**Kick-off memo: robotic lawn mower with a built-in edge trimmer**

Our customer, a garden brand, wants a robotic mower that we build under its name. Its buyers have family gardens with trees, walls and beds. They won't bury a boundary wire, and they are tired of trimming edges by hand. Plan for 60,000 a year.

**Work**
- Mow 1,500 m² within a 12-hour day, under trees and beside the house too.
- Cut at least 300 mm wide. Height is set from the app, at least from 35 to 80 mm.
- On one side at least, leave no more than 30 mm uncut along a wall.
- Climb 45% and cross 35 mm steps and roots.

**Given**
- The brand's battery pack: 32.4 V, 3 Ah, 204.6 x 60.6 x 29 mm, 0.76 kg, with its socket in the middle of a long side. One charge must last 50 minutes (0.83 h), so the mean draw is 115 W.
- The brand's dock: 37.8 V, 3 A, through two sprung fingers 284 mm apart. They press down on the mower 220 mm above the ground, 60 to 100 mm behind its nose.

**Limits**
- At most 750 x 650 x 370 mm, to fit under the dock's roof, and 20 kg, so that one person can carry it.
- It lives outdoors in sun, rain and fertiliser, and owners hose it down: IPX6.
- Safety to EN 50636-2-107. The cutters must stop by hand, and when the mower is lifted or tipped.
- The brand repairs under warranty, so battery, wheels and cutters must come off with ordinary tools.

**Cost**
The shelf price is 1,500 euros, which leaves us 450 euros for parts and assembly.

We have our own toolroom, plastics shop and assembly lines. Regular suppliers cover sheet metal, castings, forgings, machining, extrusions, rubber, powder metal, springs, thermoforming, blow moulding, electronics and finishing.

# The design

**What the garden asks**

The pack holds 32.4 V x 3 Ah = 97 Wh, so 115 W lasts 0.84 h. I plan for 17.8 kg, or 175 N. On 45%, the slope takes 72 N and rolling in grass about 24 N (15% of the load). For a drop off a step onto one rear wheel I take three times the full weight, 525 N.

**1. Two staggered discs for one swath**

A single 300 mm disc has a tip speed of 47 m/s at 3,000 rpm and takes 300 mm of belly length. Two discs with 171 mm tip circles run at 27 m/s and take 243 mm. Side by side they would leave a strip between them. I therefore set them 160 mm apart across the mower and 72 mm along it. The swaths overlap by about 10 mm, the tips stay over 4 mm apart, and the cut is 331 mm wide. Each disc has three free-swinging blades and its own 100 W motor, with no belt to maintain.

**2. Two driven wheels, two casters**

Four driven wheels would grip better but need two more gearmotors, and the cost aim rules them out. Two rear wheels at different speeds also do the steering.
- **Torque:** 96 N x 0.11 m / 2 = 5.3 N m a wheel on 45%. The 50 W gearmotor gives 6 N m continuously and 10 at peak, at 60.5 rpm or 0.7 m/s.
- **Bearings:** 525 N acts 22 mm outboard of the outer bearing's centre. With 19 mm between the bearings, the outer one carries 525 x 41/19 = 1,130 N, within a 6001's static rating of about 2.4 kN.
- **Shaft:** 525 x 22 / 170 mm³ = 68 MPa at 12 mm diameter, moderate for stainless 303.

The drive housings are glass-filled nylon with bored bearing seats. Die-cast aluminium would be stiffer but dearer.

**3. A deck that hangs level and can rise**

Raising the whole body would shift its sensors and dock contacts, so only the deck moves. Vertical guide posts would jam with clippings. Two H-shaped links, 100 mm between pins, keep the deck level and take side loads. A self-locking 8 x 2 screw moves it from 30 to 90 mm. The screw's nut carries a slotted rod, so the ground can push the deck up by as much as 30 mm, and less at settings above 60 mm. The links swing the deck up to 18 mm fore and aft, which a slot in the lift bracket takes up.

**4. A line trimmer outside the left wheel track**

A blade disc at the flank would need a rigid guard between it and the wall. A nylon line can touch masonry. Its 90 mm radius reaches 49 mm past the hard flank, and a flexible brush shields it. Bristles won't stop a child's foot, so the controller brakes the trimmer when LiDAR or camera sees anyone within 3.5 m of its axis. Rotor, spool and line have at most 0.00005 kg m², which 0.1 N m stops from 890 rad/s in 0.45 s. I allow 0.5 s for seeing, or five turns of the LiDAR. Meanwhile a child running at 3 m/s toward a mower at 0.5 comes 3.5 x 0.95 = 3.3 m closer. That leaves under 0.1 m to the line, so the 3.5 m must grow if either time does. Both times are to be tested. A spring-loaded pawl feeds worn line and a small knife trims it to length.

**5. Finding the way without wire or sky**

Satellite positioning fades under trees and beside walls. A bought 360-degree LiDAR stands over the rear axle, with its dome above everything else. A camera with depth LiDAR in the nose sees what lies low ahead.

**6. One sealed tub under a loose dress**

Sealing the visible body would mean sealing every joint between its panels. Instead, a glass-filled polypropylene tub and lid hold the main electronics. Twenty-five screws squeeze one silicone seal from 3.7 mm into a 3 mm groove. The shell only sheds water, and can come off for repair. A finned aluminium plate in the tub's floor carries the computer's heat out. The battery lies in a bay that opens below, behind its own gasket.

**7. Touch, lift and stop**

- The bumper floats on four rubber posts with 15 mm of stroke; magnets pass Hall sensors inside the tub.
- Each caster stem drops 8 mm when the mower is lifted. Two dropped casters brake the cutters in hardware. One alone must stay down for 1 s, since lawns have hollows. An accelerometer senses tipping, on which the controller brakes the cutters too. It must allow the 24° of a 45% slope, and a lift by the tail leaves the casters down, so the rear needs its own lift sensor. How it can tell a lifted wheel, whose axle can't drop, is to be worked out.
- The red stop key works two normally closed switches. Either one brakes the wheels and all cutters, and stops the deck lift.

**Making it at 60,000 a year**

- **Visible covers:** moulded ASA, for sunlight. Bumper and brush are polypropylene, which bends. One mould makes all three brush rows.
- **Wheels, forks, links, discs:** moulded PA6-GF30. Bearing seats are bored and link eyes reamed, where moulding alone is too coarse.
- **Tread and caster tyre:** EPDM cured round their wheels.
- **Sheet parts:** blades, contacts and brackets are stamped; blades are then hardened and ground.
- **Pins, studs, caster stems:** cold-headed. Drive shafts and disc hubs are turned.
- **Wheel hubs:** sintered stainless with the flats pressed in.
- **Flat gaskets and pads:** die-cut.
- **Bought:** motors, LiDAR, camera, battery, bearings, seals, connectors, rubber posts.

**Cables**

All motor leads end at the power board over the battery bay. The disc leads pass grommets in the tub's hood and need slack for the deck's 60 mm. Camera, keypad, charger and trimmer each have a plug with its own pin pattern outside the tub, so the tub can be closed and leak-tested first.

**Assembly and service**

1. Fit the finned plate with its computer, then drives, bumper and lift.
2. Pin links and brackets together, screw them to the deck, hang it and pin the rod. Add shield and casters.
3. Fit boards and harness, lay the seal, close the lid.
4. Build the body aside, plug in three leads, lower it on and drive six screws from below.
5. Fit wheels, trimmer, discs and battery.

Each wheel comes off with one nut (the left one after the trimmer), each disc with three screws, and the battery from below.

**Check against the memo**

- **Size:** met, about 680 x 591 x 335 mm (limit 750 x 650 x 370) over the bumper's ribs and the spinning line.
- **Mass:** 17.8 kg by estimate; to be weighed.
- **Cut:** met, 331 mm wide (300 asked) and 30 to 90 mm high (35 to 80).
- **Run time:** 50 minutes if motors and electronics average 115 W, which isn't shown yet, with no reserve for an ageing pack; to be tested.
- **Area:** held to 0.5 m/s for the bumper's sake, it mows 0.5 m/s x 0.331 m x 3,000 s, or about 497 m² a charge. If overlap and turns cost a third, five charges cover 1,650 m² in about 11 hours. To be tested.
- **Wall strip:** the reach is there if the flank passes within 79 mm of the wall; steering to be tested. The line runs at a fixed 56 mm, so edges don't follow the cutting height. Does the brand accept that, or pay for a trimmer lift?
- **45%:** torque is met, 5.3 of 6 N m. Even with all the weight on the rear wheels, grip takes a friction of 0.45, so their load is to be worked out; grip on wet grass is to be tested.
- **35 mm step:** the bumper clears it by 7 mm. Pushing both casters up squarely from rest takes about 2.5 times their load, more than the rear tyres can grip, so it needs a run-up, at 0.5 m/s at most. That holds 17.8 x 0.5² / 2 = 2.2 J, enough to lift 64 N by 35 mm, so the casters' load must be worked out, and their radius raised if need be. To be tested.
- **Pack and dock:** the contact plates lie under the fingers at 220 mm: met. The bay takes the pack with only 0.2 mm a side at its top, less than such a moulding can vary, so it must be widened; to be tested on the first mouldings.
- **IPX6:** to be tested.
- **Sun and fertiliser:** the covers are ASA. Outer polypropylene parts, such as the bumper, need a UV stabiliser, and zinc-plated parts outside the tub, such as the lift bracket, must become stainless; weathering tests are open.
- **EN 50636-2-107:** not met while a lift by the tail can leave the cutters running, and only bristles keep a foot that LiDAR and camera miss from the line; to be tested, with the trimmer's braking, once the rear lift sensor and a guard that keeps feet off the line are in.
- **Service:** met, with ordinary drivers, keys and sockets.
- **450 euros:** not costed; to be priced before release. Two-wheel drive, moulded drive housings and the shared brush mould serve it.

Two weak spots remain. The bumper's stroke is meant for a stop from 0.4 m/s, the speed near obstacles. That takes 0.4² / (2 x 0.015) = 5.3 m/s², or 95 N, before any sensor delay; whether the tyres grip that well is to be worked out. From the drives' 0.7 m/s it would take 15 x (0.7/0.4)² = 46 mm, so the controller holds the wheels to 43 rpm, or 0.5 m/s. To spare people the mower fails to see, the stroke must still grow to at least 15 x (0.5/0.4)² = 23 mm, with a nose some 8 mm longer. The shell's front wall stands just ahead of the bumper's upper edge, so the two have to be reshaped together. A rigid kerb struck by one caster at full speed takes its fork and stem to their limits. Steps need a run-up, so both must be strengthened; the blow is to be worked out.

**Not yet in the model that follows**

- Holding up release: rear lift sensor, foot guard at the line, bumper stroke, caster strength, wider battery bay, UV-stabilised polypropylene and stainless steel outside the tub.
- Awaiting the brand: edge height.

design.py (build123d, millimetres) builds the pieces and their assembly, and ends with product, the parts list, where each made piece names the folder of its shop programs. Its other words: bodies: what moves as one, the first standing still; joins: how the copies of a body hold; joints: a tree, each at 0 in the pose drawn; stops: copies that meet at the end of a range; loops: pins that close a linkage; couples: gears, screws, belts and cables; followers: pushed along until they touch; rolls: how it runs on the floor; springs: their two ends; cables: drawn only; order: each copy with the way it comes from, and how far; show: about six seconds of the product at work; along: threaded on before the wire is fixed; yearly: how many are made in a year; spec: the ratings, loads, sizes and flows of such a product; turn: leaves its place by turning; drives: what moves each axis; unit: two parts of one bought reducer or screw. Part 1 of 5:

FILE: design.py
"""Robotic lawn mower with two blade discs, an edge trimmer and two LiDARs. The nose is at y = 0, the trimmer on +x."""
from math import asin, atan2, copysign, cos, degrees, radians, sin, sqrt, tan

from build123d import *


# ---------------------------------------------------------------- sizes
DRAFT, FINE_DRAFT = 1, 0.6
WALL, THIN, RIB = 3.5, 3, 2.2
CORNER, THIN_CORNER = 1.8, 1.5  # inside radii where walls meet
SHUT_OFF = 3.5  # lean of the edges along which the halves of a mould shut on each other
GATE_RELIEF = (4.5, 0.6)  # width and depth of the room for the stub of a neighbour's gate
BIG, SMALL, TINY = (9, 3.36, 4.6), (6.4, 2.32, 3.2), (5, 1.76, 2.5)  # boss, pilot hole and clearance hole for tapping screws 4.2, 2.9 and 2.2

# Rear wheels and their drives; z runs outward along the axle
AXLE_Y, WHEEL_R, TRACK, TREAD_W, WHEEL_TURN = 535, 110, 400, 50, -27
RIM_R, TREAD_R, LUGS, SPOKES = 91, 97, 20, 6
RIM_IN, RIM_OUT, HUB_IN, HUB_OUT = -23, 20, -5, 15
WHEEL_FACE, CAP_R, COVER_R, COVER_SCREW_R, COVER_SEAT, STAR_R = 27, 16, 85.5, 60, 20, (39, 66)
DRIVE_X, DRIVE_SCREW_R, GEARBOX_SCREW_R, DRIVE_FLANGE = 152, 39, 22, 3.5
DRIVE_RATIO, BEARING_SEAT, SHAFT_SEAT = 60, 27.92, 12.01
DRIVE_BEARINGS, DRIVE_SEAL_Z, HOUSING_END = (3, 22), 31, 40.5  # two 6001-2RS, 12 x 28 x 8, and a seal 12 x 22 x 7
SHAFT_D, SHAFT_COLLAR, SHAFT_FLATS, SHAFT_IN, SHAFT_THREAD, SHAFT_END = 12, 16, 8.85, -12, 62.3, 76  # the nut clamps the steel hub against the ends of the flats
HUB_FLATS, HUB_NECK, HUB_STEP, GEARBOX_D = 21, 17, 3, 52
SOCKET_FLATS = 9  # in the gearbox's carrier and the wheel's hub; the play comes off the shaft
SHAFT_SHOULDER = TRACK / 2 + HUB_IN - DRIVE_X

# Casters
CASTER_X, CASTER_Y, TRAIL, CASTER_R, CASTER_W = 126.5, 102, 22, 56, 44
CASTER_RIM, CASTER_BEARING, CASTER_SEAT = 50, 7, 21.92  # two 608-2RS, 8 x 22 x 7, each this far from the middle
FORK_LEG, FORK_OUT, CROWN_Z, SOCKET_D, SOCKET_TOP = -25.6, -36, (112.5, 126.5), 18, 130.5
FORK_WEB, CROWN_EDGE, CROWN_FLARE = 4.4, 3, 2  # the leg's web, the radius of the crown's lower edges, and the flare of its hollow
FORK_ROOT, ROOT_LEAN = 5, 10  # the radius in which crown and axle boss meet the leg, and its lean where it runs out at the leg's edge
CASTER_TUBE, CASTER_DROP = (137, 165), 8  # the casters drop when the mower is lifted
STEM_D, STEM_FOOT, STEM_NECK, STEM_COLLAR = 10, 113, 13, (133.7, 136)  # collar and neck carry the load from bush to socket
STEM_JOURNAL = 9.8  # it drops by its weight through the pressed-in bushes
STEM_CLIP = CASTER_TUBE[1] + 1 + CASTER_DROP
STEM_TOP = STEM_CLIP + 3.5
ARM_Z, ARM_ANGLE, ARM_GUIDE, ARM_MAGNET, GUIDE_D, GUIDE_END = (130.6, 133.5), 140, 51, 66, 4.6, 119  # an arm on each stem holds a magnet under the tub's floor
FORK = [(-15, CROWN_Z[1], 6), (17, CROWN_Z[1], 10), (44, 44, 15), (11, 37, 15)]

# Tub and lid
RIM_Z, FLOOR_Z, BELLY_Z, HOOD_Z = 152, 138, 62, 170
GROOVE_W, GROOVE_DEPTH, LID_SCREW_OUT = 4.5, 3, 10.3
TUB = [(88, 60, 14), (88, 132, 24), (158, 176, 22), (158, 405, 40), (141, 440, 40), (141, 656, 26)]
TUB_STEP = [(170, 474), (92, 508, 20)]  # the belly drops behind the deck
HOOD = [(66, 170, 6), (129, 170, 8), (129, 300, 20), (136, 320, 20), (136, 395, 20), (20, 458, 30), (-114, 458, 12), (-114, 245, 20), (-129, 225, 20), (-129, 170, 8), (-66, 170, 6), (-66, 230, 8), (66, 230, 8)]
BAY, BAY_Z, TONGUE, TONGUE_Z = (-103, 103, 569, 631, 6), 94, (-28, 28, 526, 580, 6), 84
LID_SCREWS = [(0, 60 - LID_SCREW_OUT), (62, 60 - LID_SCREW_OUT), (88 + LID_SCREW_OUT, 100), (132, 147.5), *[(158 + LID_SCREW_OUT, y) for y in (226, 300, 366)],
              *[(141 + LID_SCREW_OUT, y) for y in (456, 490, 578, 626)], (115, 656 + LID_SCREW_OUT), (40, 656 + LID_SCREW_OUT)]
RIM_BOSS_Z, LEDGE_Z, RIM_OUT_GROW, FLANGE = 138, 145.2, 7, 16
PLATFORM = [(70, 62), (92, 44, 8), (124, 44, 8), (143, 92, 12), (143, 112, 12), (125, 160), (80, 130)]
LID_CUP, LID_CUP_HOLE = 10.6, 5.8  # with play for the shrinkage of shell and lid
LID_PINS, LID_PIN_D = [(88 + LID_SCREW_OUT, 120), (0, 656 + LID_SCREW_OUT)], 5
LID_SIDE = [(40, 140), (40, 166), (138, 175, 60), (172, 190.5, 40), (196, 194, 60), (700, 194), (700, 140)]
LID_Z, TUNNEL, TUNNEL_Z = 194, (-22, 44, 352, 464, 12), 243
BLISTERS, BLISTER_Z = [(-43, -17, 310, 353, 8), (100, 126, 236, 290, 8)], 204  # room for the leads of the home sensor and of the trimmer's socket
LID_RIBS = [((-150, y), (150, y)) for y in (240, 285, 330, 375)] + [((-133, y), (133, y)) for y in (420, 478, 585, 630)]  # rain runs off between them
PLATE, PLATE_OPENING, PLATE_T, FIN_Z, FINS, FIN_PITCH = (-61, 61, 64, 220, 8), (-45, 45, 81, 203, 5), 3.5, 123, 11, 8
PLATE_SCREWS = [(52, 73), (53, 119), (53, 165), (52, 211)]
GASKET, GASKET_GAP, LAND, LIDAR_LAND, LAND_PLAY = 1.5, 1.25, 7.4, 6, 0.4  # the screws draw up on lands, which set the gap
PLATE_Z = FLOOR_Z - GASKET_GAP
COMPUTER, COMPUTER_Z, COMPUTER_SCREWS = (-42, 42, 84, 200, 3), 140, [(37, 89), (37, 195)]
BATTERY_COVER = [(46, 512, 8), (46, 552, 8), (124, 552, 8), (124, 651, 10)]
BATTERY_SCREWS = [(38, 520), (38, 557), (77, 559), (116, 560), (116, 601), (116, 642), (64.5, 642), (21.5, 642)]
BATTERY, BATTERY_H, SKIDS, SKID_PITCH = (-102.3, 102.3, 569.7, 630.3, 6), 29, 5, 43
BATTERY_PAD, BATTERY_PAD_T, BATTERY_SOCKET = (-90, 90, 582, 618, 3), 7, (-8, 8, 561, 570, 62, 71)
FOAM_GASKET, FOAM_GAP = 3, 2  # closed-cell EPDM foam, soft enough for a plastic cover
COVER_Z = BELLY_Z - FOAM_GAP
PROCESSOR, PROCESSOR_W, PROCESSOR_H, PAD_T, PAD_GAP = (0, 140), 17, 1.4, 1, 0.75
PROCESSOR_PAD, PAD_Z = (-10, 10, 130, 150, 2), COMPUTER_Z - PROCESSOR_H - PAD_GAP
POWER_BOARD, POWER_BOARD_Z, POWER_BOARD_SCREWS = (-120, 120, 564, 649, 3), 108, [(0, 611), (69, 571), (100, 611)]
MOTOR_PLUGS = {name: (46 * k, 569.5) for k, name in enumerate(("right drive", "right disc", "left disc", "trimmer", "left drive"), -2)}
REAR_PLUGS = {name: (x, 643) for name, x in (("battery", 107), ("charger", 66), ("lift", 51), ("computer", 35), ("keypad", 12),
                                             *((f"Hall {k}", -42 - 11 * j) for j, k in enumerate((1, 3, 5, 2, 4, 6, 7))))}
COMPUTER_PLUGS = {"power board": (21, 194), "camera": (0, 194), "LiDAR": (-20, 194)}
RADIO, ANTENNA, ANTENNA_BOARD, ANTENNA_SCREW = (0, 105), (-100, 340), (-7, 7, -30, 30, 2), 26
DECK_GROMMETS, BATTERY_GROMMET, VENT = [(4, 296), (-56, 296)], (0, 541), (48, 606)
GROMMET_HOLE, GROMMET_LIP, BATTERY_LIP, VENT_HOLE, WASHER_GAP = 20, 4.2, 6.6, 12, 0.8  # the plugs pass through the holes; the split grommets then go round the leads
LID_SOCKETS, TRIMMER_SOCKET, SOCKET_HOLE = {"Camera": (0, 212), "Keypad": (-60, 498), "Charger": (60, 498)}, (113, 250), 16.2  # M12 panel sockets, M16 x 1.5

# Deck; heights are above the blades
CUT_HEIGHT, CUT_RANGE = 60, (30, 90)
DISCS, DISC_R, BLADES, BLADE_PIVOT_R, DISC_SCREW_R = [(84, 336), (-76, 408)], 71.5, 3, 59.5, 12.5  # the swaths overlap by 10
BLADE_L, BLADE_W, BLADE_T, BLADE_EYE, BLADE_HOLE, BLADE_BEVEL = 35, 18, 0.8, 9.5, 6.3, 20
DISC_Z, DISC_DISH, HUB_Z, HUB_R, HUB_PILOT, HUB_BORE, SET_SCREW_Z = 1.2, 7, (10, 18), 18, 14, 8, 14
HUB_END = HUB_Z[0] - 2.5
SHIELD_Z, CARRIER_Z, MOTOR_SCREW_R, DISC_SEAL_Z = 13, 29, 22, 19.5
SHIELD = [(85, 200, 60), (176, 238, 25), (176, 400, 50), (138, 452, 30), (128, 476, 15), (88, 500, 20), (-168, 500, 91), (-168, 236, 25), (-80, 200, 60)]
SKIRT_Z, LIP_Z, SKIRT_RAMP = -4, 3, (222, 244)  # the skirt reaches below the blades; the front lip lets the grass in
CARRIER = [(106, 268, 10), (130, 330, 30), (130, 384, 22), (14, 426, 60), (-42, 451, 20), (-107, 451, 22), (-107, 268, 10)]
SHIELD_SCREWS = [(30, 280), (-50, 280), (-96, 330), (30, 404), (-38, 432), (113, 312)]
CARRIER_RIBS = [((-105, 365), (128, 365)), ((-105, 316), (42, 316)), ((-18, 270), (-18, 438)), ((42, 270), (42, 414))]
LINK_X, LINK_Y, LINK_L, LINK_H, LINK_EYE, LINK_PIN = 85, 191, 100, 11, 12, 6
LINK_W, LINK_BAR, LINK_BRACES, LINK_WINDOW = (19.6, 18.4), (46, 76), 5, (9.4, 20)  # the left arm locates the deck, the right has play
BRACKET_T, BRACKET_W, BRACKET_BASE, BRACKET_HOLES, BRACKET_SCREW, BRACKET_EAR, BRACKET_PEG = 2, 24, 36, (12, 42), 11, 8, 4
LINK_DROP = HOOD_Z - BRACKET_HOLES[1] - (CUT_HEIGHT + CARRIER_Z + BRACKET_HOLES[0])
LINK_REACH = sqrt(LINK_L ** 2 - LINK_DROP ** 2)
LIFT, LIFT_PIN, LIFT_SLOT, LIFT_BASE, LIFT_SCREWS_Y = (11, 384), 11, (-4.5, 14.5), (-23, 33), (-16.5, 26.5)
LIFT_LEAD, NUT_D, NUT_Z, ROD_D, SPIGOT_D, LIFT_MOTOR_SCREW_R, LIFT_PILOT = 2, 14.85, (110, 120), 19, 41, 13.5, 19.7
DECK_FLOAT, DOWEL_D, DOWEL_L, DOWEL_IN = 30, 4, 8, 4.4  # the rod hangs on two spring dowels of the nut, and can rise past them
TOWER_Z = CUT_RANGE[1] + NUT_Z[1]
CUFF_Z, CUFF_H, FOLDS = 50, 6, 6
HOME = (-30, 325)  # magnet of the deck's home sensor, on its upper stop
HOME_TOP = HOOD_Z - CUT_RANGE[1]
MAGNET_D, MAGNET_H, HOME_SEAT = 10, 3, HOME_TOP - 6

# Bumper: foot, belt, knee, top
BUMPER_NET = [
    [(0, 1, 38), (0, 2.5, 80), (0, 11, 98), (0, 28, 133.5)],
    [(160, 2, 38), (159, 3.5, 80), (154, 12, 98), (149, 29, 133.5)],
    [(210, 42, 38), (208, 44, 80), (201, 50, 98), (194, 57, 133.5)],
    [(229, 88, 38), (227, 90, 80), (219, 94, 98), (211, 98, 133.5)],
    [(228, 200, 38), (226, 200, 80), (217, 200, 98), (209, 200, 133.5)],
    [(228, 470, 38), (226, 469, 80), (217, 460, 98), (209, 450, 133.5)],
    [(0, 470, 38), (0, 469, 80), (0, 460, 98), (0, 450, 133.5)]]
BUMPER_CORNERS = {1: 14, 3: 20, 5: 20}
BUMPER_Z, BUMPER_TOP, BUMPER_WALL, BUMPER_TRAVEL = 42, 133.5, 3.2, 15  # the stroke takes the stop from 0.4 m/s, the speed near things
BUMPER_LEFT_END = [(219.8, 30), (220.3, 62), (236, 80), (236.8, 140)]
WHEEL_GUARD = [(435, 30), (416, 60, 60), (406, 92, 4), (392, 99, 4), (391.4, 140)]  # the right end closes up to the tyre
BUMPER_PIVOT, BUMPER_SWING, BUMPER_PLAY = (0, 378), 0.5, 1.2  # a knock from the side swings it on its posts
TEETH, TOOTH_PITCH, DEEP_TEETH, COMB_Z, COMB_END = 13, 24, 7, 56, 164
FLUTES, FLUTE_PITCH, FLUTE_W, FLUTE_H = 63, 6, 4.2, 1.2
FIN = [(215, 70), (264, 214, 3), (263, 220, 2), (215, 220)]
POSTS, POST_H = [(176, 114), (-176, 114), (192, 198), (-192, 378)], 25
BUMPER_HALLS, BUMPER_PEG = [(73, 84), (-73, 84), (143, 204), (-138, 378)], (108, 58)
BUMPER_MAGNETS = [(x + copysign(4, x), y) for x, y in BUMPER_HALLS]  # outboard of their sensors, which so read a side knock too
PEG_W, PEG_L, PEG_PLAY, PEG_SIDE = 8, 12, 0.4, 3
HALL_BOARD, HALL_SCREW, HALL_LIFT, HALL_PLUG = (-7, 7, -15, 15, 2), 11, 6, -4.5  # the sensor hangs under the board's middle

# Shell: hem, waist, two guides of the flank, shoulder, sill under the band, edge of the inner flange
SHELL_NET = [
    [(0, 19, 120), (0, 19.5, 133), (0, 24, 144), (0, 30, 154), (0, 37, 162), (0, 63, 178), (0, 150, 186)],
    [(152, 21, 120), (152, 21.5, 133), (150, 26, 144), (147, 32, 154), (143, 37, 162), (127, 63, 178), (55, 150, 186)],
    [(202, 49, 120), (199, 53, 139), (191, 60, 155), (170, 67, 163), (158, 76, 173), (143, 90, 184), (68, 152, 188)],
    [(222, 87, 120), (218, 96, 145), (211, 103, 168), (183, 116, 175), (167, 126, 187), (153, 142, 193), (76, 165, 194)],
    [(218, 195, 120), (216, 195, 149), (211, 195, 180), (177, 195, 190), (163, 195, 202), (150, 195, 209), (76, 195, 201)],
    [(218, 224, 120), (216, 224, 152), (210, 224, 185), (186, 224, 200), (162, 224, 209), (149, 224, 217), (76, 224, 206)],
    [(218, 246, 120), (216, 246, 171), (208, 246, 190), (184, 246, 204), (161, 246, 215), (148, 246, 223), (76, 246, 211)],
    [(218.5, 303, 120), (216.5, 303, 190), (203, 302, 201), (179, 300, 216), (157, 300, 228), (145, 300, 237), (76, 300, 221)],
    [(220, 390, 110), (218, 390, 212), (188, 390, 216), (170, 390, 234), (151, 390, 249), (138, 390, 257), (76, 390, 237)],
    [(221, 452, 90), (218.5, 452, 227), (174, 450, 228), (162, 450, 244), (146, 450, 259), (132, 450, 267), (76, 450, 245)],
    [(221, 497, 90), (218, 497, 249), (168, 497, 250), (158, 497, 253), (143, 497, 267), (126, 500, 273), (76, 495, 250)],
    [(221, 568, 90), (218, 570, 250), (162, 568, 251), (150, 562, 256), (137, 560, 275), (116, 560, 278), (76, 540, 255)],
    [(221, 628, 90), (218.5, 631, 216), (154, 630, 221), (143, 622, 242), (132, 615, 279), (108, 605, 281), (76, 575, 260)],
    [(221, 660, 90), (219.5, 664, 166), (150, 666, 178), (134, 658, 228), (123, 655, 282), (98, 641, 283), (68, 590, 262)],
    [(221, 675, 90), (220.5, 673, 122), (144, 677, 146), (112, 674, 224), (97, 671, 284), (74, 661, 285), (52, 592, 262)],
    [(150, 680, 90), (145, 679.5, 116), (90, 679, 146), (58, 677, 224), (50, 674, 285), (42, 664, 286), (28, 592, 262)],
    [(0, 680, 90), (0, 679.5, 116), (0, 679, 146), (0, 677, 224), (0, 674, 285), (0, 664, 286), (0, 592, 262)]]
SHELL_CORNERS = {1: 16, 3: 22, 14: 8}
RIGHT_DIP = {7: 8, 8: 15, 9: 15}  # the waist lies lower at these stations on the side without a trimmer
SHELL_WALL, HEM_Z, TAIL_Z, ARCH_R = 4, 128, 100, 126
HEM = [(-60, 0), (740, 0), (740, TAIL_Z), (AXLE_Y, TAIL_Z), (AXLE_Y, HEM_Z + 3), (200, HEM_Z + 3, 400), (100, HEM_Z, 400), (-60, HEM_Z)]  # on the right it runs on to the arch
POD_BAY = [(215, 110), (480, 110), (480, 221), (305, 183, 300), (247, 163, 50)]
SHELL_SCREWS = [(184, 168, 167), (182, 340, 195), (160, 602, 219)]  # x, y and seat
TRIM_X, TRIM_LEAN, TRIM_R = 221.2, 1.05, (120, 135.5)
TRIM_GUSSET = [(0, 125), (0, 137.5), (91, 137.5, 2), (108, 60), (60, 60)]  # it closes the flank behind the pod
APRON, APRON_Z, APRON_SCREW = [(224, 657, 3), (224, 676, 5), (150, 680, 200)], (72, 98), (80, 666.5)

# Top panel: height, slope and bow of its ridge from the front edge back; inner edge and fall of its outer facets
PANEL_Y, PANEL_Z, PANEL_RISE, PANEL_BOW, PANEL_CROWN = 48, 232, 0.19, 0.000145, 2
FACET_X, FACET_TAPER, FACET_FALL, FACET_TWIST = 106, 0.075, 0.31, 0.00044
PANEL = [(106, 48.5, 8), (149, 127, 5), (136, 320, 2000), (111, 560, 600), (99, 660, 58)]
BAND_TOP = [(0, 52), (106, 52), (125, 88), (146, 128), (141, 195), (139, 224), (137.5, 246), (134, 300), (126, 390), (120, 450), (114.5, 500), (108, 562), (102, 605), (92, 636), (70, 655), (40, 657), (0, 657)]
BAND_FLANGE, BAND_WALL, BAND_GAP, BAND_LAND, BAND_FRONT, WING_BAY = 34, 4.2, 0.4, 0.8, 67, (127, 218.5)
TOP_SCREWS, TOP_SEAT = [(121, 168), (113, 300), (100, 440), (85, 555)], 14.5
RECESS, RECESS_Z, RECESS_RAMP, SEAM_W, SEAM_DEPTH = [(60, 121, 8), (53, 244, 5)], (244, 260), 16, 0.7, 0.5
STOP_KEY, STOP_TOP, STOP_FLANGE, STOP_TRAVEL = (-48, 48, 273, 309, 7), (291, 278, 5.7), (258.5, 261), 2.5
STOP_Y = STOP_TOP[0]
STOP_FLOOR = STOP_FLANGE[0] - STOP_TRAVEL
STOP_SCREW_X, STOP_SPRING_X, STOP_SWITCH_X, STOP_SPRING_L, STOP_SWITCH_H, STOP_PLUNGER, STOP_PUSH = 63, 22, 36, 16, 7, 2, 1.3  # a press on either end works a switch
KEYPAD, KEYPAD_AT, KEYPAD_TILT, KEYPAD_T = [(45, -38, 7), (42, 38, 7)], (0, 362, 275.3), 5.6, 2
KEYS, KEY_D, DISPLAY = [(0, 17), (22, 17)], 13, (-30.5, 30.5, -24, 0, 1.5)
KEY_MAT, KEY_SWITCH_H = (-31, 31, 8, 26, 5), 5
KEYPAD_PLUGS = {"power board": (-32, 0), "stop": (-5, -28), "rain": (8, -28)}  # under the board
TRAY_Z, TRAY_GROMMETS, TRAY_VENT = (-KEYPAD_T - THIN, -26), [(-29, 0), (0, -24)], (-32, 25)  # the vent lets the sounder be heard
KEYPAD_BOARD, KEYPAD_SCREWS, KEYPAD_DEPTH = (-38, 38, -33, 33, 3), [(33, -28), (33, 28)], 11
RAIN, RAIN_Z, RAIN_STUD = (-15.5, 15.5, 424, 438, 6.8), 282, (8.2, 431)
COWL, COWL_Z = [(76, 420, 22), (66, 521, 1500), (52, 658, 44)], [(0.6, 276), (0, 289), (-2.5, 298.5), (-9, 306), (-18, 310)]
COWL_FRONT, RAMP, RAMP_R, RAMP_SLOTS, RAMP_PITCH = 452.5, (444, 323), 37, 15, 7.3
SLOT_END, RAMP_GROOVES, RAMP_PIP = 477.3, [(58.4, 474), (65.7, 470)], 475.5  # x and rear end of the fine grooves
COWL_SCREWS = [(46, 497), (28, 616)]
LIDAR, LIDAR_Z, LIDAR_R, DOME_R, HEIGHT, RING_R, RING_T, LIDAR_SCREW_R = (0, 533), (272, 306), 36, 31, 335, (32.5, 41), 1.5, 27
FASCIA_Z, FASCIA_Y, FASCIA_LEAN, FASCIA_BACK = (178.8, 218.3, 227.6), 63.6, 12, 66.6
WINDOW, WINDOW_T, WINDOW_OPENING = (-45, 45, 180, 226.4, 1), 1.5, (-38, 38, 193, 221, 3)
WINDOW_PANE, DISPLAY_PANE, DISPLAY_T = (-44.7, 44.7, -23.2, 23.2, 1), (-30.3, 30.3, -23.8, -0.2, 1.3), 0.8
GRILLE_X, GRILLE_Z, GRILLE_HOLE, GRILLE_PITCH, GRILLE_ROWS, GRILLE_HOLES = 56, 215, 1.8, (3, 4.4), 6, 10
NOSE_SEAT, FASCIA_SCREW, CAMERA_SCREW = 192, (96, 78), (53, 90)
LENSES, LENS_Z = [(-17, 16), (7, 10), (23, 6)], 207  # x and diameter
WING_Z, CONTACT_T = (218.9, 220.4, 223), 1.5
CONTACT = [(113.5, 48, 1.5), (147, 48.5, 5), (148.5, 125.5, 2), (104, 125.5, 4), (81, 112, 6), (81, 98, 6), (113.5, 66, 2)]  # the bright face of a winglet, which meets the dock
WING = [(95, 47, 2), (113, 47, 2), (120, 58, 2), (137, 58, 4), (136, 107, 20), (142, 124, 1), (104, 124, 4), (92, 88, 6), (95, 70, 10)]
WING_SCREWS, TERMINAL = [(101, 92), (112, 116)], (88, 105)

# Trimmer
TRIMMER, LINE_Z, LINE_R, LINE_D, LINE_ANGLE = (270, 331), 56, 90, 2.4, -56
SPOOL_R, SPOOL_Z, TRIMMER_SCREW_R = 28, (52, 79), 15
SPOOL_FLANGE, SPOOL_RIM, SPOOL_BARREL, SPOOL_BORE = (66.5, 69), 24.5, 13.5, 6.8
ANCHOR_ANGLE, ANCHOR_W, ANCHOR_DEPTH = 20, LINE_D + 0.2, 4  # notches on both sides of a post in the barrel, round which the line's middle is hooked
RATCHET, RATCHET_R, RATCHET_W, PALLET_D = 9, (17, 20.2), 2.4, 3.2  # each stroke of the pawl pays out 15 of line
PAWL_Z, PAWL_TRAVEL, PAWL_HUB, PAWL_HEAD, PAWL_TAIL, FEED_SPRING_D, FEED_SPRING_L = (72.5, 76.3), 4, 7, 13, 3.2, 2.5, 13
KNIFE_ANGLE, KNIFE_Z, KNIFE_T, KNIFE_W, KNIFE_FOOT, KNIFE_HOLES = 210, 78, 1.2, 12, 24, (9, 18)
KNIFE_EDGE, KNIFE_BLADE, KNIFE_BEVEL, KNIFE_BEND = -10, (-27, -15), 25, 1.8
BASE_Z, GUARD_Z, SIDE_WALL, SIDE_CABLE = 100, 62, (213.8, 218), (288, 140)
GUARD, GUARD_R, GUARD_ARC = (112, 356), 197, (-51.5, 34)
GUARD_INSIDE = 231
BASE = [(222, 228), (227.5, 197, 5), (246, 209.5), (330, 209.5), (330, 503), (256, 453, 3), (268, 412, 10), (240, 398, 10), (178, 398, 6), (178, 252, 6), (222, 252, 2)]
CATCH_ARC, GUARD_RIB_ARC = (-2, 7), (-49.8, -47.9)
BRUSH_ARC, BRUSH_R, BRUSH_T, BRUSH_ROWS, BRISTLES, BRISTLE_D, BRUSH_DROOP = (-47.5, 31), (178, 192), 4.4, 3, 62, 2.5, 13
BRISTLE_TIPS = [(-47.5, 220), (-30, 228), (0, 236), (18, 251), (31, 273)]  # angle and radius
BRUSH_SCREWS, BRUSH_SCREW_R, BRUSH_HOLE = (-42, -26, 6, 26), 184.5, 7.8  # the holes have play for the shrinkage of row and base
BRUSH_INSIDE = 235  # a flat across the inner front corner takes the gate
TRIMMER_EARS, TRIMMER_SPAN, POD_SCREWS = [(202, 262), (202, 384)], 14, [(238, 270, 150), (244, 376, 176)]
TRIMMER_SCREWS = [(x - inward, y) for x, y in TRIMMER_EARS for inward in (0, TRIMMER_SPAN)]
POD_X, POD_EDGE, POD_REAR = 218.8, 5, 396
POD_PLAN = {BASE_Z: [(190, 228), (256, 229, 50), (316.5, 312.5, 170), (296, 408, 14), (190, 391.5)], 230: [(190, 233), (237, 234, 50), (297, 317, 152), (279, 401, 14), (190, 387)]}
POD_RIDGE = [(222, 145, 244), (250, 163, 256), (305, 184, 271), (372, 201, 275), (420, 211, 268)]  # y, height and x of the crease
POD_CROWN, POD_FACET, POD_BLEND, POD_LATCH = 0.0005, 27, 7, (268, 288.5, 391, 399, 2.5)  # bow of the roof, slope of its outer facet, reach of the blend between them, and the bump at the rear corner
WEAVE, WEAVE_STEP, WEAVE_PITCH, WEAVE_DEPTH, POD_PLUGS = [(259, 104), (389, 104, 3), (387, 186, 8), (368, 183, 20), (300, 166, 60), (259, 147, 14)], 4.5, 13.5, 0.6, [(349, 166), (385, 152)]

# ---------------------------------------------------------------- shared features
ADD, CUT, KEEP = Mode.ADD, Mode.SUBTRACT, Mode.INTERSECT


def slope(height, angle=DRAFT):
    return abs(height) * tan(radians(angle))


def polar(radius, angle, centre=(0, 0)):
    return centre[0] + radius * cos(radians(angle)), centre[1] + radius * sin(radians(angle))


def both(places):
    """Each spot and its twin across the centre plane."""
    return [(side * s[0], *s[1:]) for s in places for side in (1, -1) if s[0] or side > 0]


def whole(half):
    """A symmetric outline from the corners of its left half, front to rear."""
    return [*half, *[(-c[0], *c[1:]) for c in reversed(half) if c[0]]]


def oblong(x0, x1, y0, y1, r):
    return [(x0, y0, r), (x1, y0, r), (x1, y1, r), (x0, y1, r)]


def outline(corners, grow=0.0, z=0.0):
    """A sketch from corners (x, y, radius), offset outward by grow, at height z."""
    if sum(a[0] * b[1] - b[0] * a[1] for a, b in zip(corners, [*corners[1:], corners[0]])) < 0:
        corners = corners[::-1]
    points, arcs = [Vector(c[0], c[1], z) for c in corners], []
    for k, c in enumerate(corners):
        come, go = (points[k] - points[k - 1]).normalized(), (points[(k + 1) % len(points)] - points[k]).normalized()
        turn = atan2(come.cross(go).Z, come.dot(go))
        out = Vector(come.Y + go.Y, -come.X - go.X).normalized()
        tip = points[k] + out * (grow / cos(turn / 2))
        r = max(c[2] + copysign(1, turn) * grow, 0.2) if len(c) > 2 and c[2] else 0
        reach, sag = r * abs(tan(turn / 2)), copysign(r * (1 / cos(turn / 2) - 1), turn)
        arcs.append((tip - come * reach, tip - out * sag, tip + go * reach) if r else (tip,))
    edges = []
    for arc, after in zip(arcs, [*arcs[1:], arcs[0]]):
        edges += [Edge.make_three_point_arc(*arc)] if len(arc) == 3 else []
        edges.append(Edge.make_line(arc[-1], after[0]))
    return Face(Wire(edges))


def drafted(corners, z0, z1, grow=0.0, angle=DRAFT):
    """The outline drawn from z0 to z1, leaning in by the draft."""
    return Solid.make_loft([outline(corners, g, z).outer_wire() for g, z in ((grow, z0), (grow - slope(z1 - z0, angle), z1))], ruled=True)


def stepped(corners, *levels):
    """The outline through several levels (grow, z)."""
    return Solid.make_loft([outline(corners, g, z).outer_wire() for g, z in levels], ruled=True)


def rounded(solid, z, radius):
    """The solid with its edges at a level rounded."""
    return solid.fillet(radius, solid.edges().filter_by_position(Axis.Z, z - 0.01, z + 0.01))


def mouths(shape, z):
    """The edges round all that stands on, or opens in, the flat faces at a level."""
    return [edge for face in shape.faces().filter_by_position(Axis.Z, z - 0.01, z + 0.01) for wire in face.inner_wires() for edge in wire.edges()]


def across(corners, x0, x1, grow=0.0):
    """A side view (y, z) drawn straight from x0 to x1."""
    return Solid.extrude(Plane.YZ.offset(x0) * outline(corners, grow), (x1 - x0, 0, 0))


def along(corners, y0, y1, angle=0.0):
    """A front view (x, z) drawn from y0 to y1."""
    return drafted(corners, -y0, -y1, 0, angle).moved(Rot(X=90))


def turned(*profile):
    """A profile of (radius, z) revolved about z."""
    return Solid.revolve(Face(Wire.make_polygon([(r, 0, z) for r, z in profile])), 360, Axis.Z)


def mirrored(half):
    """A section from the corners of its half above z = 0."""
    return [*half, *((r, -z, *radius) for r, z, *radius in reversed(half) if z)]


def peg(d, z0, z1, angle=DRAFT):
    """A round boss or core pin: d across at z0, drafted toward z1."""
    return turned((0, z0), (d / 2, z0), (d / 2 - slope(z1 - z0, angle), z1), (0, z1))


def rod(d, z0, z1):
    return peg(d, z0, z1, 0)


def at(shape, places):
    return [shape.moved(s if isinstance(s, Location) else Pos(*s[:2])) for s in places]


def spots(places, z, turn=Location()):
    return [Pos(x, y, z) * turn for x, y, *_ in places]


def seats(places, dz, turn=Location()):
    return [Pos(x, y, z + dz) * turn for x, y, z in places]


def put(shape, places, mode=ADD):
    """The same feature at each spot."""
    add(at(shape, places), mode=mode)


def boss(size, face, root):
    """A cored screw boss from its face to its root in a wall."""
    d, pilot, _ = size
    lean = slope(root - face, FINE_DRAFT)
    return turned((pilot / 2, face), (d / 2, face), (d / 2 + lean, root), (pilot / 2 - lean, root))


def tower(seat, foot, top=THIN, hole=BIG[2]):
    """A hollow tower that takes a screw up through its top; returns its body and the room inside."""
    return peg(15, seat, foot, -DRAFT), peg(9.6, seat - top, foot - 12, -DRAFT).fuse(rod(hole, seat - top - 1, seat + 1))


def magnet_pocket(seat):
    """The seat of a ring magnet, with the pilot hole of its screw."""
    return peg(MAGNET_D + 0.2, seat, seat + 8, -DRAFT).fuse(peg(SMALL[1], seat, seat - 8.5, FINE_DRAFT))


def magnet_cup(top):
    """The boss round that seat, under a plate with which the magnet lies flush."""
    seat = top - MAGNET_H
    return peg(MAGNET_D + 5, top - 1, seat - 2.5).fuse(peg(SMALL[0], seat - 2, seat - 7.5))


def pilot_pin(d, root, tip):
    """A locating pin with a lead-in."""
    lead = tip - copysign(0.8, tip - root)
    return turned((0, root), (d / 2, root), (d / 2 - slope(lead - root, FINE_DRAFT), lead), (d / 2 - 0.7, tip), (0, tip))


def ring(d_in, d_out, z0, z1):
    return turned((d_in / 2, z0), (d_out / 2, z0), (d_out / 2, z1), (d_in / 2, z1))


def circle(radius, count, start=0, centre=(0, 0)):
    return [polar(radius, start + 360 * k / count, centre) for k in range(count)]


def round_each(centres, places):
    return [(cx + x, cy + y) for cx, cy in centres for x, y in places]


def row(count, pitch):
    return [(k - (count - 1) / 2) * pitch for k in range(count)]


def block(x0, x1, y0, y1, z0, z1):
    return Solid.make_box(x1 - x0, y1 - y0, z1 - z0, Plane((x0, y0, z0)))


def rib(a, b, z0, z1, thick=RIB, angle=FINE_DRAFT):
    """A rib from a to b, with its root at z0."""
    a, b = Vector(*a), Vector(*b)
    return drafted(oblong(0, (b - a).length, -thick / 2, thick / 2, 0), z0, z1, 0, angle).moved(Pos(a) * Rot(Z=degrees(atan2(b.Y - a.Y, b.X - a.X))))


def wall_at(part, x, y, depth=0.5):
    """The plane inside the topmost wall of a part over (x, y); depth 0 is its outer face, 1 its inner."""
    hits = sorted(part.find_intersection_points(Axis((x, y, 0), (0, 0, 1))), key=lambda h: -h[0].Z)
    return Plane(hits[0][0] + (hits[1][0] - hits[0][0]) * depth, z_dir=hits[0][1] * copysign(1, hits[0][1].Z))


def up_to(shape, plane):
    return shape.split(plane, Keep.BOTTOM)


def down_to(shape, plane):
    return shape.split(plane, Keep.TOP)


# A sculpted cover is a net: one row for each station round the robot from nose to tail, one column for each of its lines.
def net(rows):
    return [[Vector(*p) for p in station] for station in rows]


def inset(rows, depth):
    """The net moved into the material by depth."""
    flip = lambda p: Vector(-p.X, p.Y, p.Z)
    loop = [[flip(p) for p in rows[1]], *rows, [flip(p) for p in rows[-2]]]
    moved = []
    for before, here, after in zip(loop, loop[1:], loop[2:]):
        moved.append([])
        for j, p in enumerate(here):
            ups = [b - a for a, b in zip(here, here[1:])][max(j - 1, 0):j + 1]
            normals = [run.cross(up).normalized() for run in (p - before[j], after[j] - p) for up in ups]
            mean = sum(normals, Vector()).normalized()
            moved[-1].append(p - mean * (depth * len(normals) / sum(n.dot(mean) for n in normals)))
    return moved


def lines(rows):
    return [list(column) for column in zip(*rows)]


def shifted(line, dz=0.0, z=None):
    return [Vector(p.X, p.Y, p.Z + dz if z is None else z) for p in line]


def spread(line, by):
    """A line of the net moved outward in plan."""
    return [station[0] for station in inset([[p, p + Vector(0, 0, 1)] for p in line], -by)]


def between(a, b, t):
    return [p + (q - p) * t for p, q in zip(a, b)]


def flank(a, b, c, d):
    """Lines along the smooth sweep from line a to line d that b and c guide."""
    return [[p * (1 - t) ** 3 + q * 3 * t * (1 - t) ** 2 + r * 3 * t * t * (1 - t) + s * t ** 3 for p, q, r, s in zip(a, b, c, d)] for t in (0, 0.2, 0.4, 0.6, 0.8, 1)]


def cove(before, crease, after, reach):
    """Three lines that round off the crease between two others."""
    a, b = ([p + (q - p).normalized() * reach for p, q in zip(crease, line)] for line in (before, after))
    return [a, between(crease, between(a, b, 0.5), 0.5), b]


def fair(line, corners, side):
    """Half of a closed, fair curve along a line; corners gives the stations that turn sharply, with the reach of their rounding."""
    poles = []
    for k, p in enumerate(line):
        if k in (0, len(line) - 1):
            near = Vector(line[1 if k == 0 else -2].X / 3, p.Y, p.Z)
            poles += [p, near] if k == 0 else [near, p]
        elif k in corners:
            a, b = (p + (q - p) * min(corners[k] / (q - p).length, 0.4) for q in (line[k - 1], line[k + 1]))
            poles += [a, p, b]
        else:
            poles.append(p)
    knots = [0] * 3 + list(range(len(poles) - 2)) + [len(poles) - 3] * 3
    return Wire([Edge.make_bspline([(side * p.X, p.Y, p.Z) for p in poles], knots, 3)])


def sheets(strips, corners):
    return [f for side in (1, -1) for strip in strips for f in Shell.make_loft([fair(line, corners, side) for line in strip], len(strip) == 2).faces()]


def sculpted(strips, corners):
    """The solid inside strips that run round the robot. A strip of two lines is ruled, one of more flows."""
    return Solid(Shell(sheets(strips, corners))).fix()


def lopsided(left, right, corners):
    """The same, with halves that differ."""
    loops = lambda one, other: [Wire([fair(a, corners, 1).edge(), fair(b, corners, -1).edge()]) for a, b in zip(one, other)]
    return Solid(Shell([f for one, other in zip(left, right) for f in Shell.make_loft(loops(one, other), len(one) == 2).faces()])).fix()


def chain(*run):
    return [[a, b] for a, b in zip(run, run[1:])]


# ---------------------------------------------------------------- shell and top
ABOUT_X = Rot(Y=90)
KEYPAD_PLACE = Pos(*KEYPAD_AT) * Rot(X=KEYPAD_TILT)


def shell_face(depth, rows=SHELL_NET, reach=0.0):
    """The strips of a face at a depth in the wall; with reach, the creases at waist and shoulder are rounded."""
    hem, waist, low, high, shoulder, sill, _ = lines(inset(net(rows), depth))
    edge = spread(shifted(lines(net(rows))[-1], -depth), depth / 20)
    if not reach:
        return [[hem, waist], flank(waist, low, high, shoulder), *chain(shoulder, sill, edge)]
    lower, upper = cove(hem, waist, low, reach), cove(high, shoulder, sill, reach)
    return [[hem, lower[0]], lower, flank(lower[-1], low, high, upper[0]), upper, *chain(upper[-1], sill, edge)]


def shell_wall(dips):
    """The strips round one half of the shell's wall."""
    rows = [[(x, y, z - dips.get(k, 0) * (line in (1, 2))) for line, (x, y, z) in enumerate(station)] for k, station in enumerate(SHELL_NET)]
    outer, inner = shell_face(0, rows), shell_face(SHELL_WALL, rows, 0.7 * SHELL_WALL)
    return [*outer, [outer[-1][-1], inner[-1][-1]], *inner, [inner[0][0], outer[0][0]]]


def under_hem(grow=0.0):
    """All that lies under the shell's lower edge: hem, trimmer bay and wheel arches."""
    centre, r = (AXLE_Y, WHEEL_R), ARCH_R + grow
    front, crown, rear = (Vector(190, *polar(r, angle, centre)) for angle in (180, 90, SHUT_OFF))
    ends = Wire.make_polygon([rear, rear + (0, slope(40, SHUT_OFF), -40), front + (0, 0, -40), front], close=False)  # the rear end runs out on a tangent
    arch = Solid.extrude(Face(Wire([Edge.make_three_point_arc(front, crown, rear), *ends.edges()])), (110, 0, 0))
    return across(HEM, -310, 310, grow).fuse(across(POD_BAY, 195, 305, grow), arch, arch.mirror(Plane.YZ))


def top_z(x, y):
    """Height of the top panel's outer face."""
    run = y - PANEL_Y
    ridge, crease = PANEL_Z + PANEL_RISE * run - PANEL_BOW * run ** 2, FACET_X - FACET_TAPER * run
    return ridge - PANEL_CROWN * min(abs(x) / crease, 1) ** 2 - (FACET_FALL - FACET_TWIST * run) * max(abs(x) - crease, 0)


def top_seat(x, y):
    return round(top_z(x, y) - THIN - TOP_SEAT, 1)


def top_plane(x, y, drop):
    return Plane((x, y, top_z(x, y) - drop), z_dir=(top_z(x - 0.5, y) - top_z(x + 0.5, y), top_z(x, y - 0.5) - top_z(x, y + 0.5), 1))


def under_top(drop, width=200):
    """All that lies under the top panel's outer face, lowered by drop."""
    sections = []
    for y in (0, 175, 350, 525, 700):
        crease = FACET_X - FACET_TAPER * (y - PANEL_Y)
        a, b, c, d, e = [(x, y, top_z(x, y) - drop) for x in (-width, -crease, 0, crease, width)]
        sections.append(Wire([Edge.make_three_point_arc(b, c, d), *Wire.make_polygon([d, e, (width, y, 100), (-width, y, 100), a, b], close=False).edges()]))
    return Solid.make_loft(sections)


def make_shell():
    with BuildPart() as shell:
        add(lopsided(shell_wall({}), shell_wall(RIGHT_DIP), SHELL_CORNERS))
        add(under_hem(), mode=CUT)
        wall = lambda x, y, part=shell.part: wall_at(part, x, y)
        add([up_to(boss(BIG, z, z + 34).moved(Pos(x, y)), wall(x, y)) for x, y, z in both(SHELL_SCREWS)])  # screwed to the lid from below
        add([down_to(boss(BIG, NOSE_SEAT, NOSE_SEAT - 20).moved(Pos(x, y)), wall(x, y)) for x, y in both([FASCIA_SCREW, CAMERA_SCREW])])
        towers = [(Pos(x, y), wall(x, y), *tower(top_seat(x, y), top_seat(x, y) - 40)) for x, y in both(TOP_SCREWS)]  # they carry band and top panel
        add([down_to(body.moved(place), plane) for place, plane, body, _ in towers])
        fillet(shell.edges(Select.NEW), THIN_CORNER)
        add([room.moved(place) for place, _, _, room in towers], mode=CUT)
    return shell.part


def band_lines():
    """Foot, top and flange edge of the band's outer face."""
    top = [Vector(x, y) for x, y in BAND_TOP]
    edge = [Vector(p.X - BAND_FLANGE * min(p.X / BAND_TOP[-4][0], 1), min(max(p.Y, 80), 620 + p.Y / 100)) for p in top]
    return [shifted(lines(net(SHELL_NET))[-2], BAND_GAP), *([Vector(p.X, p.Y, top_z(p.X, p.Y) - THIN - BAND_GAP) for p in line] for line in (top, edge))]


def band_bays(grow=0.0):
    """Room for the fascia and the winglets."""
    return [across([(0, 150), (BAND_FRONT + 0.8, 150), (BAND_FRONT - 0.6, 260), (0, 260)], -200, 200),
            across([(-5, WING_BAY[1]), WING_BAY, (WING_BAY[0] + 3, 270), (-5, 270)], -210, 210, grow)]

def make_band():
    foot, top, edge = band_lines()
    inner_top = [Vector(p.X, p.Y, top_z(p.X, p.Y) - THIN - BAND_GAP - WALL) for p in spread(top, -BAND_WALL)]
    inner_foot = [Vector(q.X, p.Y + 1.5 if p.Y < BAND_FRONT else q.Y, q.Z) for p, q in zip(foot, spread(foot, -BAND_WALL))]
    inner_edge = shifted(spread(edge, 0.1), -WALL)
    nook = cove(inner_edge, inner_top, inner_foot, CORNER)
    land = shifted(spread(foot, -0.1), BAND_LAND)  # it blunts the foot where the band lies flat
    with BuildPart() as band:
        add(sculpted([*chain(foot, land, top, edge, inner_edge, nook[0]), nook, *chain(nook[-1], inner_foot, foot)], SHELL_CORNERS))
        add(band_bays(), mode=CUT)
        cups = [(Pos(x, y, top_seat(x, y)), top_plane(x, y, THIN + 2)) for x, y in both(TOP_SCREWS)]
        add([up_to(peg(15, 0, 24, -DRAFT).moved(place), plane) for place, plane in cups])
        fillet(band.edges(Select.NEW), THIN_CORNER)
        put(peg(9.8, 2.5, 26, -DRAFT).fuse(rod(BIG[2], -1, 3)), [place for place, _ in cups], CUT)
    return band.part


def cowl_seat(x, y):
    return round(top_z(x, y) - 1.2, 1)


RECESS_PLACE = Pos(0, RECESS[0][1], RECESS_Z[0]) * Rot(X=degrees(atan2(RECESS_Z[1] - RECESS_Z[0], RECESS[1][1] - RECESS[0][1])))


def recess_floor(ramp=0.0):
    (x0, y0, r0), (x1, y1, r1) = RECESS
    return whole([(x0, 0, r0), (x1, y1 - y0 + ramp, r1)])


def panel_hollows(wall=0.0):
    """The recess, the keypad's bed and the flat seats; with wall, the same as seen from inside."""
    recess = Solid.make_loft([outline(recess_floor(ramp), grow + wall * 0.7, z - wall).outer_wire() for ramp, grow, z in ((0, 0, 0), (RECESS_RAMP, 2.5, 6))], ruled=True)
    keypad = stepped(whole(KEYPAD), (0.3 + wall, -KEYPAD_T - wall), (0.7 + wall, -wall), (6 + wall, 4 - wall))
    return [recess.moved(RECESS_PLACE), keypad.moved(KEYPAD_PLACE), drafted(oblong(*RAIN), RAIN_Z - wall, RAIN_Z + 5, 0.2 + wall, -2),
            *(peg(7.4 + 2 * wall, cowl_seat(x, y) - wall, cowl_seat(x, y) + 6, -2).moved(Pos(x, y)) for x, y in both(COWL_SCREWS))]


def panel_room():
    """The room under the panel, into which the keypad's bed blends."""
    recess, keypad, *flats = panel_hollows(THIN)
    with BuildPart() as room:
        add(under_top(THIN, 205))
        add(keypad, mode=CUT)
        fillet(room.edges(Select.NEW), THIN_CORNER)
        add([recess, *flats], mode=CUT)
    return room.part


def make_top_panel():
    with BuildPart() as panel:
        add(under_top(0))
        extrude(outline(whole(PANEL), z=200), 120, dir=(0, 0, 1), mode=KEEP)
        add(panel_hollows(), mode=CUT)
        add(panel_room(), mode=CUT)
        seam = drafted(recess_floor(), -SEAM_DEPTH, 0.5, -0.5, -12).cut(drafted(recess_floor(), -SEAM_DEPTH, 0.5, -0.5 - SEAM_W, 12))
        add(seam.moved(RECESS_PLACE), mode=CUT)
        add(up_to(drafted(oblong(*STOP_KEY), STOP_FLANGE[1], 275, 3.2, -DRAFT), top_plane(0, STOP_Y, 2)))  # guide of the stop key
        fillet(panel.edges(Select.NEW), THIN_CORNER)
        add(drafted(oblong(*STOP_KEY), 255, 280, 0.4, -DRAFT), mode=CUT)
        extrude(outline(whole([(x, y + KEYPAD_AT[1], r) for x, y, r in KEYPAD]), -4.5, 250), 40, dir=(0, 0, 1), mode=CUT)
        put(rod(2 * LIDAR_R + 5, 270, 300), [LIDAR], CUT)
        put(rod(SMALL[2], 270, 300), both([RAIN_STUD, *COWL_SCREWS]), CUT)
        put(peg(GATE_RELIEF[0], RAIN_Z - GATE_RELIEF[1], RAIN_Z + 1, -DRAFT), [(0, RAIN_STUD[1])], CUT)  # under the rain plate's gate
        bosses = [(BIG, x, y, top_seat(x, y) + 2.5) for x, y in both(TOP_SCREWS)] + [(SMALL, x, y, WING_Z[2]) for x, y in both(WING_SCREWS)]
        bosses += [(SMALL, x, y, STOP_FLOOR) for x, y in both([(STOP_SCREW_X, STOP_Y)])]
        add([up_to(boss(size, z, z + 22).moved(Pos(x, y)), top_plane(x, y, 2)) for size, x, y, z in bosses])
    return panel.part


def cowl_ramp(depth):
    """The room in front of the cowl's hollow ramp."""
    curve = Edge.make_spline([Vector(-100, *polar(RAMP_R + depth, angle, RAMP)) for angle in range(-100, 1, 20)])
    return Solid.extrude(Face(Wire([curve, *Wire.make_polygon([curve @ 1, (-100, 420, RAMP[1]), curve @ 0], close=False).edges()])), (200, 0, 0))


def cowl_body(wall=0.0):
    levels = [(grow - wall * (1 if z < 300 else 0.6 if z < 308 else 0.1), z - wall * (0 if z < 295 else 0.3 if z < 300 else 0.8 if z < 308 else 1)) for grow, z in COWL_Z]
    body = Solid.make_loft([outline(whole(COWL), grow, z - bool(wall) * (k == 0)).outer_wire() for k, (grow, z) in enumerate(levels)])
    return body.cut(cowl_ramp(wall * 1.2), across([(400, 260), (COWL_FRONT - 1 + wall, 260), (COWL_FRONT + 1 + wall, 320), (400, 320)], -101, 101))


def make_cowl():
    with BuildPart() as cowl:
        add(cowl_body())
        add([cowl_body(THIN), under_top(-0.2)], mode=CUT)
        for x in row(RAMP_SLOTS, RAMP_PITCH):
            end = SLOT_END - 2.5 * (x / 51) ** 4
            slot = drafted(oblong(x - 1.3, x + 1.3, COWL_FRONT + 4.5, end, 0), 280, 320, 0, -DRAFT)
            add(cowl_ramp(2.2) & (slot if x else slot.cut(peg(4.6, 279, 321).moved(Pos(0, RAMP_PIP)))), mode=CUT)  # the middle slot is bridged by a pip
        add([cowl_ramp(0.5) & drafted(oblong(x - 0.3, x + 0.3, COWL_FRONT + 3, end, 0), 280, 320, 0, -DRAFT) for x, end in both(RAMP_GROOVES)], mode=CUT)
        add(cowl_ramp(1.5) & peg(1.6, 295, 320, -DRAFT).moved(Pos(0, RAMP_PIP)), mode=CUT)
        roofs = [(x, y, wall_at(cowl.part, x, y)) for x, y in both(COWL_SCREWS)]
        add([up_to(boss(SMALL, cowl_seat(x, y), 315).moved(Pos(x, y)), roof) for x, y, roof in roofs])
        put(rod(2 * RING_R[0], 304, 315), [LIDAR], CUT)
    return cowl.part


def make_dome_ring():
    with BuildPart() as bezel:
        with BuildSketch():
            Circle(RING_R[1])
            Circle(RING_R[0], mode=CUT)
        extrude(amount=RING_T)
        with BuildSketch():
            Circle((sum(RING_R) + GATE_RELIEF[0]) / 2)
            Circle((sum(RING_R) - GATE_RELIEF[0]) / 2, mode=CUT)
        extrude(amount=GATE_RELIEF[1], mode=CUT)  # over the cowl's gate
    return bezel.part


def fascia_y(z, depth=0.0):
    return FASCIA_Y - (z - FASCIA_Z[0]) * tan(radians(FASCIA_LEAN)) + depth


def fascia_plane(depth):
    return Plane((0, fascia_y(FASCIA_Z[0], depth), FASCIA_Z[0]), z_dir=(0, cos(radians(FASCIA_LEAN)), sin(radians(FASCIA_LEAN))))


def fascia_body(wall, back):
    low, wing, top = FASCIA_Z
    front = whole([(123 - wall, low + 0.1 + wall), (109 - wall / 2, wing - 0.25 - wall), (93.7 - wall, wing - 0.25 - wall), (93.7 - wall, top - 0.3 - wall)])
    rear = whole([(126 - wall, low + wall), (114.5 - wall / 2, wing - wall), (94 - wall, wing - wall), (94 - wall, top - wall)])
    return Solid.make_loft([Wire.make_polygon([(x, fascia_y(z, wall), z) for x, z in front]), Wire.make_polygon([(x, back, z) for x, z in rear])], ruled=True)


def make_fascia():
    with BuildPart() as fascia:
        add(fascia_body(0, FASCIA_BACK))
        room = fascia_body(THIN, FASCIA_BACK + 1)
        add(room.fillet(THIN_CORNER, room.faces().sort_by(Axis.Y)[0].edges()), mode=CUT)
        add(up_to(along(oblong(*WINDOW), 40, 70), fascia_plane(WINDOW_T)), mode=CUT)
        add(along(oblong(*WINDOW_OPENING), 40, 70), mode=CUT)
        grille = [(GRILLE_X + k / 2 + j * GRILLE_PITCH[0], GRILLE_Z - k * GRILLE_PITCH[1]) for k in range(GRILLE_ROWS) for j in range(GRILLE_HOLES)]
        put(rod(GRILLE_HOLE, 40, 70), [Pos(x, 0, z) * Rot(X=-90) for x, z in both(grille)], CUT)
        for x, y in both([FASCIA_SCREW]):  # feet
            add(down_to(along(oblong(x - 7, x + 7, NOSE_SEAT - 0.2, NOSE_SEAT + THIN + 0.2, 0), y - 20, y + 6.5, FINE_DRAFT), fascia_plane(2)))
        put(rod(BIG[2], NOSE_SEAT - 1, NOSE_SEAT + THIN + 1), both([FASCIA_SCREW]), CUT)
    return fascia.part


def make_window():
    with BuildPart() as window:
        extrude(outline(oblong(*WINDOW_PANE)), WINDOW_T, dir=(0, 0, 1))
    return window.part


def make_winglet(side=1):
    with BuildPart() as winglet:
        add(drafted(WING, WING_Z[1], WING_Z[2], 0, 3))
        add(drafted([(95, 47, 2), (113, 47, 2), (113, 54.5, 1), (95, 53, 1)], WING_Z[1], WING_Z[0], 0, 3))  # tab beside the fascia
        add(rib((107, 59), (138, 118), WING_Z[2] - 1, 227.4, THIN, 2))
        put(rod(SMALL[2], 215, 225), WING_SCREWS, CUT)
        if side < 0:
            mirror(about=Plane.YZ, mode=Mode.REPLACE)
    return winglet.part


def make_charging_contact():
    with BuildPart() as contact:
        with BuildSketch():
            add(outline(CONTACT))
            with Locations(*WING_SCREWS, TERMINAL):
                Circle(SMALL[2] / 2, mode=CUT)
        extrude(amount=CONTACT_T)
    return contact.part


def make_left_winglet():
    return make_winglet(1)


def make_right_winglet():
    return make_winglet(-1)


def make_stop_key():
    y, z, tilt = STOP_TOP
    top = lambda drop: Plane((0, y, z - drop), z_dir=(0, -sin(radians(tilt)), cos(radians(tilt))))
    with BuildPart() as key:
        add(up_to(drafted(oblong(*STOP_KEY), STOP_FLANGE[0], 290, 0, 2), top(0)))
        fillet(key.faces().sort_by(Axis.Z)[-1].edges(), 2.2)
        add(drafted(oblong(*STOP_KEY), *STOP_FLANGE, 3))
        room = up_to(drafted(oblong(*STOP_KEY), STOP_FLANGE[0] - 1, 290, -2.2, 2), top(2.4))
        add(room.fillet(1.2, room.faces().sort_by(Axis.Z)[-1].edges()), mode=CUT)
        seat = STOP_FLOOR + STOP_SPRING_L
        for x in (STOP_SPRING_X, -STOP_SPRING_X):  # spring seats
            add(up_to(turned((2.9, seat - 3), (3.6, seat - 3), (3.7, seat), (5, seat), (5.2, 282), (2.6, 282)).moved(Pos(x, y)), top(1.2)))
        tip = STOP_FLOOR + STOP_SWITCH_H + STOP_PLUNGER + STOP_TRAVEL - STOP_PUSH
        add([up_to(peg(3.2, tip, 282, -DRAFT).moved(Pos(x, y)), top(1.2)) for x in (STOP_SWITCH_X, -STOP_SWITCH_X)])  # they press the switches
    return key.part


STOP_SPRINGS, STOP_SWITCHES = both([(STOP_SPRING_X, STOP_Y)]), both([(STOP_SWITCH_X, STOP_Y)])


def under_hooks():
    """The room between the hooks of a switch; its leads leave through it."""
    low, high = STOP_FLOOR - THIN - 1, STOP_FLOOR + STOP_SWITCH_H + 0.1
    sections = [oblong(-x, x, -y, y, 0) for x, y in ((2.45 + slope(high - low, SHUT_OFF), 3.05 + slope(high - low)), (2.45, 3.05))]
    return Solid.make_loft([outline(corners, z=z).outer_wire() for corners, z in zip(sections, (low, high))], ruled=True)


def make_stop_holder():
    x0, x1, y0, y1, r = STOP_KEY
    catch = STOP_FLOOR + STOP_SWITCH_H + 0.1
    with BuildPart() as holder:
        add(drafted(whole([(x1 + 3, y0 - 4, 5), (STOP_SCREW_X + 6, STOP_Y - 6, 4), (STOP_SCREW_X + 6, STOP_Y + 6, 4), (x1 + 3, y1 + 4, 5)]), STOP_FLOOR - THIN, STOP_FLOOR))
        put(turned((2, STOP_FLOOR), (3.7, STOP_FLOOR), (3.6, STOP_FLOOR + 4), (2.1, STOP_FLOOR + 4)), STOP_SPRINGS)
        put(drafted(oblong(-8.3, 8.3, -4.8, 4.8, 1), STOP_FLOOR, STOP_FLOOR + 3), STOP_SWITCHES)
        put(block(-6.6, 6.6, -3.1, 3.1, STOP_FLOOR, STOP_FLOOR + 5).fuse(block(-3.8, 3.8, -6, 6, STOP_FLOOR, STOP_FLOOR + 5)), STOP_SWITCHES, CUT)
        lead_in = across(whole([(2.4, catch - 1), (2.5, catch + 0.3), (3.3, catch + 1.8)]), -4, 4)
        put(drafted(oblong(-2.5, 2.5, -4.4, 4.4, 0), STOP_FLOOR, catch + 1.7).cut(lead_in), STOP_SWITCHES)  # two hooks hold each switch
        put(under_hooks(), STOP_SWITCHES, CUT)
        put(rod(SMALL[2], 245, 260), both([(STOP_SCREW_X, STOP_Y)]), CUT)
    return holder.part


def make_stop_spring():
    with BuildPart() as spring:
        add(ring(7.6, 9, 0, STOP_SPRING_L))
    return spring.part


def make_keypad():
    with BuildPart() as keypad:
        add(drafted(whole(KEYPAD), -KEYPAD_T, 0))
        extrude(outline(oblong(*DISPLAY), z=-DISPLAY_T), 2, dir=(0, 0, 1), mode=CUT)
        extrude(outline(oblong(*DISPLAY), -2, -3), 3, dir=(0, 0, 1), mode=CUT)
        put(rod(KEY_D + 0.4, -KEYPAD_T, 0), both(KEYS), CUT)
        put(boss(SMALL, -KEYPAD_DEPTH, -1), both(KEYPAD_SCREWS))
    return keypad.part


def make_keypad_tray():  # it seals the keypad's board from below
    rim, floor = TRAY_Z
    with BuildPart() as tray:
        add(rounded(drafted(whole(KEYPAD), rim, floor - WALL, THIN), floor - WALL, 4))
        add(rounded(drafted(whole(KEYPAD), rim, floor, 0.2), floor, THIN_CORNER), mode=CUT)
        put(peg(GROMMET_HOLE + 0.15, floor - WALL, floor), TRAY_GROMMETS, CUT)
        put(peg(VENT_HOLE + 0.15, floor - WALL, floor), [TRAY_VENT], CUT)
    return tray.part


def make_key_mat():
    r, under, tip = KEY_D / 2, -KEYPAD_T - 1, KEY_SWITCH_H + 0.3 - KEYPAD_DEPTH
    with BuildPart() as mat:
        add(drafted(oblong(*KEY_MAT), under, -KEYPAD_T))
        put(turned((0, tip), (1.5, tip), (1.7, under), (r, under), (r, 0), (r - 1.5, 0.5), (r / 2, 0.8), (0, 0.9)), both(KEYS))
        put(turned((1.7, under), (r - 0.8, under), (r - 1.2, -0.6), (1.9, -0.2)), both(KEYS), CUT)  # the crowns flex
    return mat.part


def make_display_window():
    with BuildPart() as window:
        extrude(outline(oblong(*DISPLAY_PANE)), DISPLAY_T, dir=(0, 0, 1))
    return window.part


def make_rain_plate():
    with BuildPart() as plate:
        add(drafted(oblong(*RAIN), RAIN_Z, RAIN_Z + 2, 0, 5))
        put(rod(SMALL[2], RAIN_Z - 1, RAIN_Z + 3), both([RAIN_STUD]), CUT)
    return plate.part


RAIN_STUD_SECTION = [(0, 2.8), (1.2, 2.6), (2.3, 2.1), (3.1, 1.3), (3.5, 0.3), (3.5, 0), (1.5, 0), (1.5, -10.6), (1.1, -11), (0, -11)]  # M3
